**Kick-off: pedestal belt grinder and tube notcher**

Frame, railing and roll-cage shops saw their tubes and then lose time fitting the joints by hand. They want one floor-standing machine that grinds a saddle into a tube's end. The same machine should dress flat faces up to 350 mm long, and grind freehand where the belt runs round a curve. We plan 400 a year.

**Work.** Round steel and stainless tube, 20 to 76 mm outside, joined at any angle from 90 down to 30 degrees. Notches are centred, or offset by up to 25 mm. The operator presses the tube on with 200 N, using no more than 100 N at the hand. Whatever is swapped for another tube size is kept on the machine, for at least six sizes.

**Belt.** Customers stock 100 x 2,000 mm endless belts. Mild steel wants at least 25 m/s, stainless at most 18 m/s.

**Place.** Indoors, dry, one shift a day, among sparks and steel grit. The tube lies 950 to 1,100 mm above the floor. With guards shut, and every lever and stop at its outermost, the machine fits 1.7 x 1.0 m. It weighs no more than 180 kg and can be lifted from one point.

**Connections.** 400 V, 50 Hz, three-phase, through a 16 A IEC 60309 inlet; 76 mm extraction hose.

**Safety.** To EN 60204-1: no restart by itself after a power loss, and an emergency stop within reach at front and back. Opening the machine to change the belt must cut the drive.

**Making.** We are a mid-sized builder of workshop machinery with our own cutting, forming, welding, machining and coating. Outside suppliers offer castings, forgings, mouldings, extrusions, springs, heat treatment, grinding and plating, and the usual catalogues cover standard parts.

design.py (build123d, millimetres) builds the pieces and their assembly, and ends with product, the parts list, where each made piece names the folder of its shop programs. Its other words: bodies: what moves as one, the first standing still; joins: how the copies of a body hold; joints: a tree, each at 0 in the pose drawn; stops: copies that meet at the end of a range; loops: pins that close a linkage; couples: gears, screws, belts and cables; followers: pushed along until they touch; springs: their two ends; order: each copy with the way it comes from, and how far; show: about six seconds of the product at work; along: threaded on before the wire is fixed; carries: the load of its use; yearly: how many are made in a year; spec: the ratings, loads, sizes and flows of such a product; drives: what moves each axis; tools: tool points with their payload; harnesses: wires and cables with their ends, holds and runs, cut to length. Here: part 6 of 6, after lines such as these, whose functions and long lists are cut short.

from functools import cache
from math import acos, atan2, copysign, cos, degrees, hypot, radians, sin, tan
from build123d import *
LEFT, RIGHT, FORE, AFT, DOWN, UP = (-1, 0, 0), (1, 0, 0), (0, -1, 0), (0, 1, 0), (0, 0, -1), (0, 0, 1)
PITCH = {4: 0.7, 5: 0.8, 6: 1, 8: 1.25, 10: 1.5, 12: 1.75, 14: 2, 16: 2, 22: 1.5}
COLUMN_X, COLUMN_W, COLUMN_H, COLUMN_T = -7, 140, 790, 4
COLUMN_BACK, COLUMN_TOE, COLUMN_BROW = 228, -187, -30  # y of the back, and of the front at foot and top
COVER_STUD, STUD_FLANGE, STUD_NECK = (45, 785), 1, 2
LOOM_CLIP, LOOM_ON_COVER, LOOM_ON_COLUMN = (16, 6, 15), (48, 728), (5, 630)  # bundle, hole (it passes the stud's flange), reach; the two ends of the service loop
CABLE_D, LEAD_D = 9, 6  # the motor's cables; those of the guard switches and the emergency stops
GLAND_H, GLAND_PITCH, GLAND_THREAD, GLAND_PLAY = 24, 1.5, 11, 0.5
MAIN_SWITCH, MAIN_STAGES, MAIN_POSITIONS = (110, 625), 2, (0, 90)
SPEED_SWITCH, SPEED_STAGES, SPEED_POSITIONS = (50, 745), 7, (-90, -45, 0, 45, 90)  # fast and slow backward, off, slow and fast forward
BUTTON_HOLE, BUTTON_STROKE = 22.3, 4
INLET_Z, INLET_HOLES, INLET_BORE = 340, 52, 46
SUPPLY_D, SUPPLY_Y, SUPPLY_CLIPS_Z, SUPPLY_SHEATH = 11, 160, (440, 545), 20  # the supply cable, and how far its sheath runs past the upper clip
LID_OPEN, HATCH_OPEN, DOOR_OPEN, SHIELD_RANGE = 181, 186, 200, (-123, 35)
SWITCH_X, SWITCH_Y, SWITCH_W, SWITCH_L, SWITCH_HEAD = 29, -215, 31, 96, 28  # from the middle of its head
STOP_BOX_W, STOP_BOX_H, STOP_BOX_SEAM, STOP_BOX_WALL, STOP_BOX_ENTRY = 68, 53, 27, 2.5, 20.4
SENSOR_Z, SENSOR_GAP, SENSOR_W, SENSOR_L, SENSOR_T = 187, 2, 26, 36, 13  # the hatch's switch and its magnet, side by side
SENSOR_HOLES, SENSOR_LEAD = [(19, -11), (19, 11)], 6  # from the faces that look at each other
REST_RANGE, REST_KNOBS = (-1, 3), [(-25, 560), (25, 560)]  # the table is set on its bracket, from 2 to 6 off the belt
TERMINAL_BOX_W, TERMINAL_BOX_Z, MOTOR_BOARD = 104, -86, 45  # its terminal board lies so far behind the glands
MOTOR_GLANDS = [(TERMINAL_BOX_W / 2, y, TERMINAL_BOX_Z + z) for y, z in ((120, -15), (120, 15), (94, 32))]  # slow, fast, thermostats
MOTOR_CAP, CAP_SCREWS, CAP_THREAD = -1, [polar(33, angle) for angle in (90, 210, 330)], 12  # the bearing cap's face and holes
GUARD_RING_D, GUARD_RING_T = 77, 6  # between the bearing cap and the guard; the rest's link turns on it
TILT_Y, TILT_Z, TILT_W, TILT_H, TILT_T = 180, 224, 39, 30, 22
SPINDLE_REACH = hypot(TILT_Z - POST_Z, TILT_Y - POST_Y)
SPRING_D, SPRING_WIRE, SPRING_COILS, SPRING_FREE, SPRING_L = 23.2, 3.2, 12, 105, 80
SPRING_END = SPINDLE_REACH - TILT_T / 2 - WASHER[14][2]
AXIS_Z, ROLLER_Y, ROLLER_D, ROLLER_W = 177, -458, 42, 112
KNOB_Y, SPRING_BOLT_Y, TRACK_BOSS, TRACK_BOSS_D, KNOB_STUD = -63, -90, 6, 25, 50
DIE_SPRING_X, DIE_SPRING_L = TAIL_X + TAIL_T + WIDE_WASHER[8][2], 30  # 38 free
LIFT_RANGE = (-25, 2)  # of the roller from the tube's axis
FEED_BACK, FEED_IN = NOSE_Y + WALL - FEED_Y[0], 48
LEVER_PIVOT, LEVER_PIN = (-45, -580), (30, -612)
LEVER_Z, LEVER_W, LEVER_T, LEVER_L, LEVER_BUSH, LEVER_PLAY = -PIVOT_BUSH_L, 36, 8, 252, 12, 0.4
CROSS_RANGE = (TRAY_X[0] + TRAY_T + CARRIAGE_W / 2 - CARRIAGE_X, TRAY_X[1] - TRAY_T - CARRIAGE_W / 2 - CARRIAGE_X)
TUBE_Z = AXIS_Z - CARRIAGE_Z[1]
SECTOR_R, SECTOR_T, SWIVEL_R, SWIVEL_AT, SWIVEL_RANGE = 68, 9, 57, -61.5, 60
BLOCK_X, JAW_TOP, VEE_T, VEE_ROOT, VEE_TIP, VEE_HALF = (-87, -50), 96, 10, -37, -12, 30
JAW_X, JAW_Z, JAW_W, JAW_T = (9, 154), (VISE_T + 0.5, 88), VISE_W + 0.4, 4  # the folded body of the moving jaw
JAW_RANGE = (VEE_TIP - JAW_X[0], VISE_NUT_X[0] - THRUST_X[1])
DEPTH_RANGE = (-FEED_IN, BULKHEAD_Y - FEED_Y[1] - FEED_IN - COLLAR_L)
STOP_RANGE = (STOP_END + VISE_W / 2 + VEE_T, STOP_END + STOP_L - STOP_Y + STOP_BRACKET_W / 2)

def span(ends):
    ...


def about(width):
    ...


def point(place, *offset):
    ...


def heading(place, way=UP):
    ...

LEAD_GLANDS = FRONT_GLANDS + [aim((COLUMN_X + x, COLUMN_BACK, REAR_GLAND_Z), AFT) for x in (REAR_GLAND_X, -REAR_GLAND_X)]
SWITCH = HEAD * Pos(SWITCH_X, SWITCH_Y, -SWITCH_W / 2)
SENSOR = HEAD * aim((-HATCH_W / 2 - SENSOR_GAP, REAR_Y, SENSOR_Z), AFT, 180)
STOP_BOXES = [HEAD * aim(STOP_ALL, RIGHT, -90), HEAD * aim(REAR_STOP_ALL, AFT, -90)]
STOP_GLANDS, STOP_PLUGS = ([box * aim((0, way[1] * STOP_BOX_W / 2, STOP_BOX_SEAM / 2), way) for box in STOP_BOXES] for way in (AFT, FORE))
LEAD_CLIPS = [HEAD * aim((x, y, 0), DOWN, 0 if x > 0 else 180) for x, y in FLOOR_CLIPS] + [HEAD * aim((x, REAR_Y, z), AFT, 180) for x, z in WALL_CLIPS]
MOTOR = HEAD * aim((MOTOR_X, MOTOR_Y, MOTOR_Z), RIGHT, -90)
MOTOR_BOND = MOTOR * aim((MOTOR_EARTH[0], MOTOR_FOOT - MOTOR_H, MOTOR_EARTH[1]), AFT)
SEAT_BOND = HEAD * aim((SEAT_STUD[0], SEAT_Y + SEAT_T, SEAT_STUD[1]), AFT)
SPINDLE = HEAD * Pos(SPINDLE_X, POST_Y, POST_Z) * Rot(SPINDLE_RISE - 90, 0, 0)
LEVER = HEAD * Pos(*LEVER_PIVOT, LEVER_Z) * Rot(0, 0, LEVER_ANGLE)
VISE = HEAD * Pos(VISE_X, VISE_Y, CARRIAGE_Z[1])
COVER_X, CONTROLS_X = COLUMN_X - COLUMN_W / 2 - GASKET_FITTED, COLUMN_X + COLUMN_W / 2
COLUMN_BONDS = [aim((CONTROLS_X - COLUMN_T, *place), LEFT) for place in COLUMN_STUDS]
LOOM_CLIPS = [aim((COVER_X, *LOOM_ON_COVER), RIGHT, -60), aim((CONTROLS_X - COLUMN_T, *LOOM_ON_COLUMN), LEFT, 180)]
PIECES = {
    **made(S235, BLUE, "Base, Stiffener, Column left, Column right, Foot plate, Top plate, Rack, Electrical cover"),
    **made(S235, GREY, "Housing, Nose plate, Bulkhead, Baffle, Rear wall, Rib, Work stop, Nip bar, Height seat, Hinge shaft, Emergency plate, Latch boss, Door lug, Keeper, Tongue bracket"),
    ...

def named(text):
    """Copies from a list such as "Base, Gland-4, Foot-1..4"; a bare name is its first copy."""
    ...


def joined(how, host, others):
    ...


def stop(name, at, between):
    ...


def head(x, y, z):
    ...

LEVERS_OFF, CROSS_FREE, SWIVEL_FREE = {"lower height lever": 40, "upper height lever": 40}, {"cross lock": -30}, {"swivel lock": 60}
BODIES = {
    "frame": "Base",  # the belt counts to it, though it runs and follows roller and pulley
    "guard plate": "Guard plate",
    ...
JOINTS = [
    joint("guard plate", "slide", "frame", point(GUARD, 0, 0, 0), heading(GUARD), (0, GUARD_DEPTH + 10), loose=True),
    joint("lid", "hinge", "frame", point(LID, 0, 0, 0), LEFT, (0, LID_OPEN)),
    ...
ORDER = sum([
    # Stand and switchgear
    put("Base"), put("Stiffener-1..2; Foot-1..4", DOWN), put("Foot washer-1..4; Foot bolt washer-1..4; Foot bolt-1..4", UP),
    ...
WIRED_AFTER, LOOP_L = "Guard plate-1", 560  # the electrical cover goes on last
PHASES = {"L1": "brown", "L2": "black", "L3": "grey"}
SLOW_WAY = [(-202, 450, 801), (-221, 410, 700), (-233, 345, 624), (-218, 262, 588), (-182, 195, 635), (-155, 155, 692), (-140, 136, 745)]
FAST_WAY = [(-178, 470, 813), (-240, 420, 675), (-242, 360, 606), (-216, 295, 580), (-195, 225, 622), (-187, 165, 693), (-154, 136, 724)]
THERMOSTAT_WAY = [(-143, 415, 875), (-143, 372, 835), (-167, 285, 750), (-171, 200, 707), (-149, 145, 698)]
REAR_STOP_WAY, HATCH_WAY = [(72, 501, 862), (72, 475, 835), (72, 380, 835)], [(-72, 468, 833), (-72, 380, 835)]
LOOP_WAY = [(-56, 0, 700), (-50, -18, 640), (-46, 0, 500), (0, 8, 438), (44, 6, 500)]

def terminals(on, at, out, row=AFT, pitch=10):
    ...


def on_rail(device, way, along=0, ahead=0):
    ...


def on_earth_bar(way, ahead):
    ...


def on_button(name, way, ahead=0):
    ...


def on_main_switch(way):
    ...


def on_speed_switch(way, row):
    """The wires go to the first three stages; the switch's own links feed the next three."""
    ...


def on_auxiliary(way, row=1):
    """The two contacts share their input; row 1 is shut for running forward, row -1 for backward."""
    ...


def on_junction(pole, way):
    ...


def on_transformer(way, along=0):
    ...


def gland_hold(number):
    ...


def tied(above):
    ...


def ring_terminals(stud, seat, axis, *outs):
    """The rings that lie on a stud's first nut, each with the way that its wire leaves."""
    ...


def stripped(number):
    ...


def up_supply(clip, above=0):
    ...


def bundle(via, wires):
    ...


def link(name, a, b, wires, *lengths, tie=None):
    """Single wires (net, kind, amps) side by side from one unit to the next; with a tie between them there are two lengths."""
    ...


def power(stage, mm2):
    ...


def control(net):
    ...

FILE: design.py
def strands(a, b, wires):
    """Wires (net, kind, amps) from pin to pin of two ends."""
    return [[net, f"{a}.{k}", f"{b}.{k}", kind, amps] for k, (net, kind, amps) in enumerate(wires, 1)]


def cable(kind, d, a, b, cores):
    return {"kind": f"{kind} rubber cable", "d": d, "from": a, "to": b, "cores": [[net, str(k), str(k), colour, amps] for k, (net, colour, amps) in enumerate(cores, 1)]}


def control_cores(*nets):
    return [(net, colour, 0.3) for net, colour in zip(nets, ("brown", "blue", "black"))]


def winding(number):
    return [(f"{end}{number}", colour, 6.9) for end, colour in zip("UVW", PHASES.values())]


def clipped(number, way):
    return {"by": f"Cable clip-{number}", "at": point(LEAD_CLIPS[number - 1], 0, 0, 1 + LEAD_D / 2), "along": list(way)}


def switch_lead(name, after, start, number, nets, ends, way, lengths, **holds):
    """The cable of a switch on the head, through a gland in the column to a terminal for each core."""
    seat, cores = LEAD_GLANDS[number - 1], control_cores(*nets)
    inward = heading(seat, DOWN)
    return {"name": name, "after": after,
            "ends": {"unit": start, "strip": {"by": "strip", "at": point(seat, 0, 0, -50), "along": inward}, **{str(k): end for k, end in enumerate(ends, 1)}},
            "holds": {**holds, "gland": {"by": f"Lead gland-{number}", "at": point(seat, 0, 0, 10), "along": inward}},
            "runs": [["unit", *way, "gland", 60, "strip"], *[["strip", length, str(k)] for k, length in enumerate(lengths, 1)]],
            "cables": [cable(f"{len(cores)}x0.75", LEAD_D, "unit", "strip", cores)],
            "wires": [[net, f"strip.{k}", f"{k}.1", f"0.75 mm2 {colour}", amps] for k, (net, colour, amps) in enumerate(cores, 1)]}


def emergency_lead(name, station, number, nets, ends, way, lengths, **holds):
    """The cable of an emergency stop, whose contact sits in the base of its box."""
    box, entry = STOP_BOXES[station - 1], STOP_GLANDS[station - 1]
    contact = terminals(f"Emergency box-{station}", point(box, 0, -10, STOP_BOX_WALL + 2), heading(entry), heading(box, LEFT), 6)
    return switch_lead(name, f"Emergency screw-{2 * station}", contact, number, nets, ends, [60, "entry", *way], lengths,
                       entry={"by": f"Emergency gland-{station}", "at": point(entry, 0, 0, 18), "along": heading(entry)}, **holds)


EARTH, EARTH_CORE = [("PE", "1.5 mm2 green-yellow", 0)], [("PE", "green-yellow", 0)]
ON_COLUMN = [ring_terminals(f"Earth stud-{k}", point(seat, 0, 0, STUD_NECK), LEFT, out)[0] for k, (seat, out) in enumerate(zip(COLUMN_BONDS, (DOWN, FORE)), 1)]
ON_COVER = ring_terminals("Cover earth stud-1", (COVER_X + STUD_NECK, *COVER_STUD), RIGHT, DOWN, AFT)
ON_SEAT = ring_terminals("Seat earth stud-1", point(SEAT_BOND, 0, 0, STUD_NECK), AFT, LEFT)
ON_MOTOR = {"on": "Motor earth screw-1", "by": "ring M5", "at": point(MOTOR_BOND, 0, 0, 0), "out": list(DOWN), "row": list(AFT)}
SUPPLY_CORES = [(net, colour, 6.9) for net, colour in PHASES.items()] + EARTH_CORE

# What passes through the loop: its end and way on the cover, its wires, its length and end in the column
THROUGH_LOOP = {
    "slow": (stripped(1), [115, [-36, 112, 760]], [(net, f"1.5 mm2 {colour} 600 V", amps) for net, colour, amps in winding(1)], 175, on_speed_switch(AFT, 1)),
    "fast": (stripped(2), [110, [-36, 112, 730]], [(net, f"1.5 mm2 {colour} 600 V", amps) for net, colour, amps in winding(2)], 155, on_speed_switch(AFT, -1)),
    "thermostats": (stripped(3), [120, [-36, 116, 708]], [("COOL", "1.5 mm2 brown", 0.3)], 170, on_auxiliary(FORE)),
    "switched": (on_rail("Contactor-1", UP, -5, 12), [95], power("A", 2.5), 105, on_main_switch(FORE)),
    "protected": (on_rail("Overload relay-1", UP, -5, 12), [110], power("C", 1.5), 140, on_speed_switch(FORE, -1)),
    "holding feed": (on_rail("Contactor-1", UP, 16, 12), [100, [-22, 72, 722]], control("READY"), 230, on_button("Start", UP, -4)),
    "coil": (on_rail("Contactor-1", UP, 16, -14), [80], control("COIL"), 160, on_button("Start", DOWN)),
    "earth": (ON_COVER[1], [75], EARTH, 65, ON_COLUMN[1]),
}
MOTOR_CABLES = {"slow": (775, SLOW_WAY, "4x1.5", winding(1) + EARTH_CORE), "fast": (775, FAST_WAY, "4x1.5", winding(2) + EARTH_CORE),
                "thermostats": (485, THERMOSTAT_WAY, "2x1.5", control_cores("COOL", "24V"))}

LOOM = {
    "name": "Loom", "after": WIRED_AFTER,
    "ends": {**{f"{name} on cover": row[0] for name, row in THROUGH_LOOP.items()}, **{f"{name} in column": row[-1] for name, row in THROUGH_LOOP.items()},
             **{f"{name} on motor": terminals("Motor case", point(MOTOR, x - MOTOR_BOARD, y, z), DOWN, AFT, 4) for name, (x, y, z) in zip(MOTOR_CABLES, MOTOR_GLANDS)},
             "slow earth": on_earth_bar(UP, -4), "fast earth": on_earth_bar(UP, -14), "control feed": on_transformer(UP, 6)},
    "holds": {**{f"{name} gland": gland_hold(k) for k, name in enumerate(MOTOR_CABLES, 1)},
              **{f"{name} entry": {"by": "Motor case-1", "at": point(MOTOR, x + GLAND_H / 2, y, z), "along": list(DOWN)} for name, (x, y, z) in zip(MOTOR_CABLES, MOTOR_GLANDS)},
              **{name: {"by": f"Loom clip-{k}", "at": point(clip, 0, 0, 1 + LOOM_CLIP[0] / 2), "along": heading(clip, way)}
                 for k, (name, clip, way) in enumerate(zip(("cover clip", "column clip"), LOOM_CLIPS, (FORE, AFT)), 1)}},
    "runs": [{"via": ["cover clip", LOOP_L, *map(list, LOOP_WAY), "column clip"], "cover": "spiral"},
             *[[f"{name} on motor", 52, f"{name} entry", length, *map(list, way), f"{name} gland", 29, f"{name} on cover"] for name, (length, way, _, _) in MOTOR_CABLES.items()],
             *[[f"{name} on cover", *row[1], "cover clip"] for name, row in THROUGH_LOOP.items()],
             *[bundle(["column clip", row[3], f"{name} in column"], row[2]) for name, row in THROUGH_LOOP.items()],
             ["cover clip", 90, "slow earth"], ["cover clip", 85, "fast earth"], ["thermostats on cover", 70, "control feed"]],
    "cables": [cable(kind, CABLE_D, f"{name} on motor", f"{name} on cover", cores) for name, (_, _, kind, cores) in MOTOR_CABLES.items()],
    "wires": [*[wire for name, row in THROUGH_LOOP.items() for wire in strands(f"{name} on cover", f"{name} in column", row[2])],
              *[["PE", f"{name} on cover.4", f"{name} earth.1", "1.5 mm2 green-yellow 600 V", 0] for name in ("slow", "fast")],
              ["24V", "thermostats on cover.2", "control feed.1", "1.5 mm2 blue", 0.3]],
}

HARNESSES = [
    {"name": "Supply", "after": "Inlet screw-1",
     "ends": {"inlet": terminals("Inlet", (COLUMN_X, COLUMN_BACK - 22, INLET_Z), FORE, RIGHT, 9), "switch": on_main_switch(AFT), "earth": ON_COLUMN[0],
              "top": {"by": "strip", "at": up_supply(1, SUPPLY_SHEATH), "along": list(UP)}},
     "holds": {f"clip {k + 1}": {"by": f"Supply clip-{k + 1}", "at": up_supply(k), "along": list(UP)} for k in (0, 1)},
     "runs": [["inlet", 150, "clip 1", span(SUPPLY_CLIPS_Z) + 1, "clip 2", SUPPLY_SHEATH, "top"], ["top", 80, "switch"], ["top", 95, "earth"]],
     "cables": [cable("4x2.5", SUPPLY_D, "inlet", "top", SUPPLY_CORES)],
     "wires": [[net, f"top.{k}", f"switch.{k}" if amps else "earth.1", f"2.5 mm2 {colour} 600 V", amps] for k, (net, colour, amps) in enumerate(SUPPLY_CORES, 1)]},
    {**link("Seat earth", ON_MOTOR, ON_SEAT[0], EARTH, 60), "after": "Motor nut-1"},
    link("Rail earth", ON_COVER[0], on_earth_bar(UP, -24), EARTH, 105),
    link("Contactor", on_rail("Contactor-1", DOWN, -5, 12), on_rail("Overload relay-1", DOWN, -5, 12), power("B", 2.5), 65),
    *[link(f"Fuse {k}", on_rail("Contactor-1", UP, 10 * k - 25, 4), on_rail(f"Fuse terminal-{k}", UP), [(f"L{k}A", "1.5 mm2 black 600 V", 0.05)], 42) for k in (1, 2)],
    *[link(f"Primary {k}", on_rail(f"Fuse terminal-{k}", DOWN), on_transformer(DOWN, 18 - 12 * k), [(f"L{k}F", "0.75 mm2 black 600 V", 0.05)], 95 - 5 * k, 125 - 15 * k, tie=tied(3 * k - 4.5))
      for k in (1, 2)],
    link("Holding", on_rail("Contactor-1", DOWN, 16, 12), on_rail("Contactor-1", DOWN, -10, -14), control("COIL"), 55),
    link("Trip", on_rail("Contactor-1", DOWN, 16, -14), on_rail("Overload relay-1", DOWN, 0, -14), control("TRIP"), 45),
    link("Control return", on_rail("Overload relay-1", DOWN, 16, -14), on_transformer(UP, -6), control("0V"), 130),
    link("Control earth", on_rail("Overload relay-1", DOWN, 16, -6), on_earth_bar(DOWN, -6), [("0V>PE", "1.5 mm2 green-yellow", 0)], 135),
    switch_lead("Door switch", "Door switch screw-1", {"on": "Door switch-1", "by": "lead", "at": point(SWITCH, 0, SWITCH_L - SWITCH_HEAD / 2 + GLAND_H, 0), "out": list(AFT)},
                1, ("NOT STOPPED", "READY"), (on_button("Stop", DOWN), on_button("Start", UP, 4)), [69], (250, 150)),
    emergency_lead("Emergency stop", 1, 2, ("REAR RELEASED", "RELEASED"), (on_junction(0, FORE), on_button("Stop", UP)), [89, "clip", 121], (100, 195), clip=clipped(1, AFT)),
    emergency_lead("Rear emergency stop", 2, 3, ("SELECTED", "REAR RELEASED"), (on_junction(1, AFT), on_junction(0, AFT)), [260, *map(list, REAR_STOP_WAY), "clip", 78], (70, 65), clip=clipped(2, FORE)),
    switch_lead("Hatch switch", "Hatch screw-1", {"on": "Hatch switch-1", "by": "lead", "at": point(SENSOR, SENSOR_LEAD, -SENSOR_L / 2 - 2, SENSOR_T / 2), "out": list(DOWN)},
                4, ("FORWARD", "BACKWARD", "SELECTED"), (on_auxiliary(AFT), on_auxiliary(AFT, -1), on_junction(1, FORE)),
                [58, "upper", 81, "lower", 233, *map(list, HATCH_WAY), "floor", 73], (135, 150, 175), upper=clipped(4, DOWN), lower=clipped(5, DOWN), floor=clipped(3, FORE)),
    LOOM,
]

# Screws that something turns on or shakes get thread locker of medium strength, which a hand tool undoes.
THREAD_LOCKED = {"Carriage": "Lock stud, Centre screw", "Motor shaft": "Pulley bolt", "Hinge shaft": "Hinge screw", "Post": "Post screw",
                 "Long cheek": "Trunnion bolt-1", "Short cheek": "Trunnion bolt-2", "Feed slide": "Drive bolt", "Stop rod": "Stop bolt",
                 "Tongue screw-1": "Tongue nut-1", "Tongue screw-2": "Tongue nut-2", "Hatch screw-3": "Hatch nut-1", "Hatch screw-4": "Hatch nut-2",
                 "Rest arm": "Rest bolt-1..3", "Rest link": "Rest bolt-4", "Door knob": "Pawl screw"}

product = {
    "name": "Pedestal belt grinder and tube notcher",
    "yearly": 400,
    "pieces": PIECES,
    "bodies": {body: named(copies) for body, copies in BODIES.items()},
    "joins": [
        *joined("weld", "Seat plate", "Seat lug-1..2, Long cheek, Short cheek, Seat earth stud"),
        *joined("weld", "Jaw cover", "Jaw side-1..2"),
        *joined("weld", "Base", "Stiffener-1..2"),
        *joined("weld", "Column left", "Foot plate, Top plate, Rack-1, Column right"),
        *joined("weld", "Column right", "Foot plate, Top plate, Rack-2, Earth stud-1..2, Loom stud-2"),
        *joined("weld", "Electrical cover", "Cover earth stud, Loom stud-1"),
        *joined("weld", "Housing", "Nose plate, Bulkhead, Baffle, Rear wall, Rib, Work stop, Nip bar, Height seat, Hinge shaft, Tracking boss, Emergency plate, Door lug, Lid hinge-1, Shield hinge"),
        *joined("weld", "Rear wall", "Lid hinge-2, Door hinge pin-1..2"),
        *joined("weld", "Door", "Latch boss, Tongue bracket, Door hinge socket-1..2"),
        *joined("weld", "Lid", "Lid leaf-1"),
        *joined("weld", "Hatch", "Lid leaf-2"),
        *joined("weld", "Front box", "Front port side, Front box side"),
        *joined("weld", "Rear box", "Rear port side, Rear box side"),
        *joined("weld", "Port flange-1", "Port tube-1"),
        *joined("weld", "Port flange-2", "Port tube-2"),
        *joined("weld", "Platen", "Platen bracket, Platen lug, Keeper"),
        *joined("weld", "Height slide", "Clevis"),
        *joined("weld", "Roller arm", "Arm tail, Left prong, Right prong"),
        *joined("weld", "Feed lever", "Lever stub"),
        *joined("weld", "Stop rod", "Stop tab"),
        *joined("glue", "Platen", "Graphite strip"),
        *joined("glue", "Housing", "Scale"),
        *joined("glue", "Electrical cover", "Cover gasket, Tie mount"),
        *[join for host, screws in THREAD_LOCKED.items() for join in joined("glue", host, screws)],
        *joined("overmould", "Pulley", "Tread"),
        *joined("snap", "DIN rail", "Earth terminal, Fuse terminal-1..2, Contactor, Overload relay"),
        *joined("snap", "Emergency box-1", "Emergency gland-1, Emergency plug-1"),
        *joined("snap", "Emergency box-2", "Emergency gland-2, Emergency plug-2"),
        *joined("clamp", "Lid", "Edge trim-1..2"),
        *joined("press", "Spindle", "Handwheel pin"),
        *joined("press", "Vise screw", "Vise pin"),
        *joined("press", "Front port side", "Clinch nut-1..4"),
        *joined("press", "Rear port side", "Clinch nut-5..8"),
        *joined("press", "Rear box", "Clinch nut-9..10"),
        *joined("press", "Column left", "Clinch nut-11..14"),
        *joined("press", "Clevis", "Clevis pin"),
        *joined("press", "Height screw", "Tommy bar"),
        *joined("press", "Motor shaft", "Pulley key"),
        *joined("press", "Roller", "Bearing inner-1..2"),
        *joined("press", "Seat lug-1", "Seat bush-1"),
        *joined("press", "Seat lug-2", "Seat bush-2"),
        *joined("press", "Feed slide", "Feed bush-1..4, Feed wiper-1..4"),
        *joined("press", "Lever stub", "Grip"),
        *joined("press", "Carriage", "Lock pin-1..2"),
        *joined("press", "Lock hub", "Lock rod"),
    ],
    "joints": JOINTS,
    "stops": [
        stop("lid", 0, "Edge trim, Housing"),
        stop("door", 0, "Door, Keeper"),
        stop("hatch", 0, "Lid leaf-2, Rear wall"),
        *[stop("rear rest", end, "Rest knob, Rest bracket") for end in REST_RANGE],
        *[stop("height", end, "Height slide, Height lever") for end in LIFT_RANGE],
        stop("tracking", -360, "Tracking stop nut, Tracking boss"),
        stop("feed", FEED_BACK, "Feed slide, Nose plate"),
        stop("feed", FEED_IN, "Feed slide, Depth collar"),
        stop("depth stop", DEPTH_RANGE[0], "Depth collar, Feed slide"),
        stop("depth stop", DEPTH_RANGE[1], "Depth collar, Bulkhead"),
        *[stop("cross", end, "Carriage, Tray") for end in CROSS_RANGE],
        *[stop("swivel", end, "Vise base, Swivel screw") for end in (0, SWIVEL_RANGE)],
        stop("jaw", JAW_RANGE[0], "Jaw side, Vee plate"),
        stop("jaw", JAW_RANGE[1], "Thrust block, Vise nut"),
        stop("length stop", STOP_RANGE[0], "Stop arm, Vee plate"),
        *[stop("stop arm", end, "Stop arm, Stop tab") for end in (0, 180)],
    ],
    "loops": [
        *[{"between": ["motor seat", "tilt block"], "at": point(SPINDLE, x, 0, SPINDLE_REACH), "axis": list(RIGHT)} for x in about(TILT_W - 6)],
        {"between": ["rest link", "motor seat"], "at": point(MOTOR, 0, 0, MOTOR_CAP + GUARD_RING_T / 2), "axis": list(RIGHT)},
        {"between": ["feed lever", "feed"], "type": "slot", "at": head(*LEVER_PIN, LEVER_Z + LEVER_T / 2), "axis": list(UP), "along": heading(LEVER, RIGHT)},
        {"between": ["vise screw", "jaw"], "at": point(VISE, JAW_X[1] - JAW_T / 2, 0, TUBE_Z), "axis": list(RIGHT)},
    ],
    "couples": [
        {"follows": "roller", "drive": "pulley", "between": named("Roller, Tread"), "belt": "Belt-1"},
        {"follows": "height", "drive": "height screw", "ratio": -PITCH[10] / 360, "between": named("Height slide, Height screw")},
    ],
    "followers": [
        {"joint": "fork", "between": named("Arm tail, Tracking knob"), "toward": 1},
        {"joint": "spring seat", "between": named("Seat washer-1, Arm tail"), "toward": -1},
    ],
    "springs": [
        {"copy": "Tension spring-1", "from": ["tension", point(SPINDLE, 0, 0, SPRING_END - SPRING_L)], "to": ["tilt block", point(SPINDLE, 0, 0, SPRING_END)]},
        {"copy": "Die spring-1", "from": ["spring seat", head(DIE_SPRING_X, SPRING_BOLT_Y, AXIS_Z)], "to": ["frame", head(DIE_SPRING_X + DIE_SPRING_L, SPRING_BOLT_Y, AXIS_Z)]},
    ],
    "drives": [{"joint": "pulley", "by": named("Motor case, Motor shaft"), "rated": 11.3, "peak": 25, "speed": 16800, "brake": False}],  # the slow winding gives 17 N m at half the speed
    "tools": [{"on": "Vee plate-1", "at": point(VISE, VEE_TIP, 0, TUBE_Z), "payload_kg": 10}],
    "carries": [{"on": ["Vise base-1"], "newtons": 100}, {"on": ["Rest table-1"], "newtons": 100}],
    "harnesses": HARNESSES,
    "order": ORDER,
    "show": [
        {"move": {"tension": -720, **LEVERS_OFF}, "seconds": 0.4},
        {"move": {"height screw": 1080, "vise screw": -1440}, "seconds": 0.6},
        {"move": {"tension": 0, **dict.fromkeys(LEVERS_OFF, 0), "shield": -100, "main switch": MAIN_POSITIONS[-1], "speed switch": SPEED_POSITIONS[-1]}, "seconds": 0.6},
        {"move": {"start": BUTTON_STROKE}, "seconds": 0.2},
        {"move": {"start": 0, "pulley": 720, "feed": FEED_IN}, "seconds": 1.2, "steady": True},
        {"move": {"pulley": 1260, "feed": 0, **CROSS_FREE, **SWIVEL_FREE}, "seconds": 0.9, "steady": True},
        {"move": {"pulley": 1800, "cross": 135, "shield": 0}, "seconds": 0.9, "steady": True},
        {"move": {"pulley": 2400, "swivel": 45, "lid": LID_OPEN}, "seconds": 1, "steady": True},
        {"move": {"pulley": 2520, "cross lock": 0, "swivel lock": 0}, "seconds": 0.2, "steady": True},
        {"move": {"pulley": 3060, "feed": 20}, "seconds": 0.9, "steady": True},
    ],
    "spec": {
        "size": [1340, None, 1210], "grams": 159000, "volts": 400, "watts": 3300,
        "work": [{"drive": "feed lever", "by": "hand", "out": "feed", "travel": 55, "newtons": 200},
                 {"drive": "vise screw", "by": "hand", "out": "jaw", "travel": 60, "newtons": 2500}],
        "loads": [{"on": "Roller-1", "newtons": 500, "way": list(AFT)}],
        "mates": [["Seat plate-1", "IEC 100L base"], ["Pulley-1", "keyed hub 28"], ["Roller-1", "shaft seat 608"], ["Column right-1", "22 hole"]],
    },
}
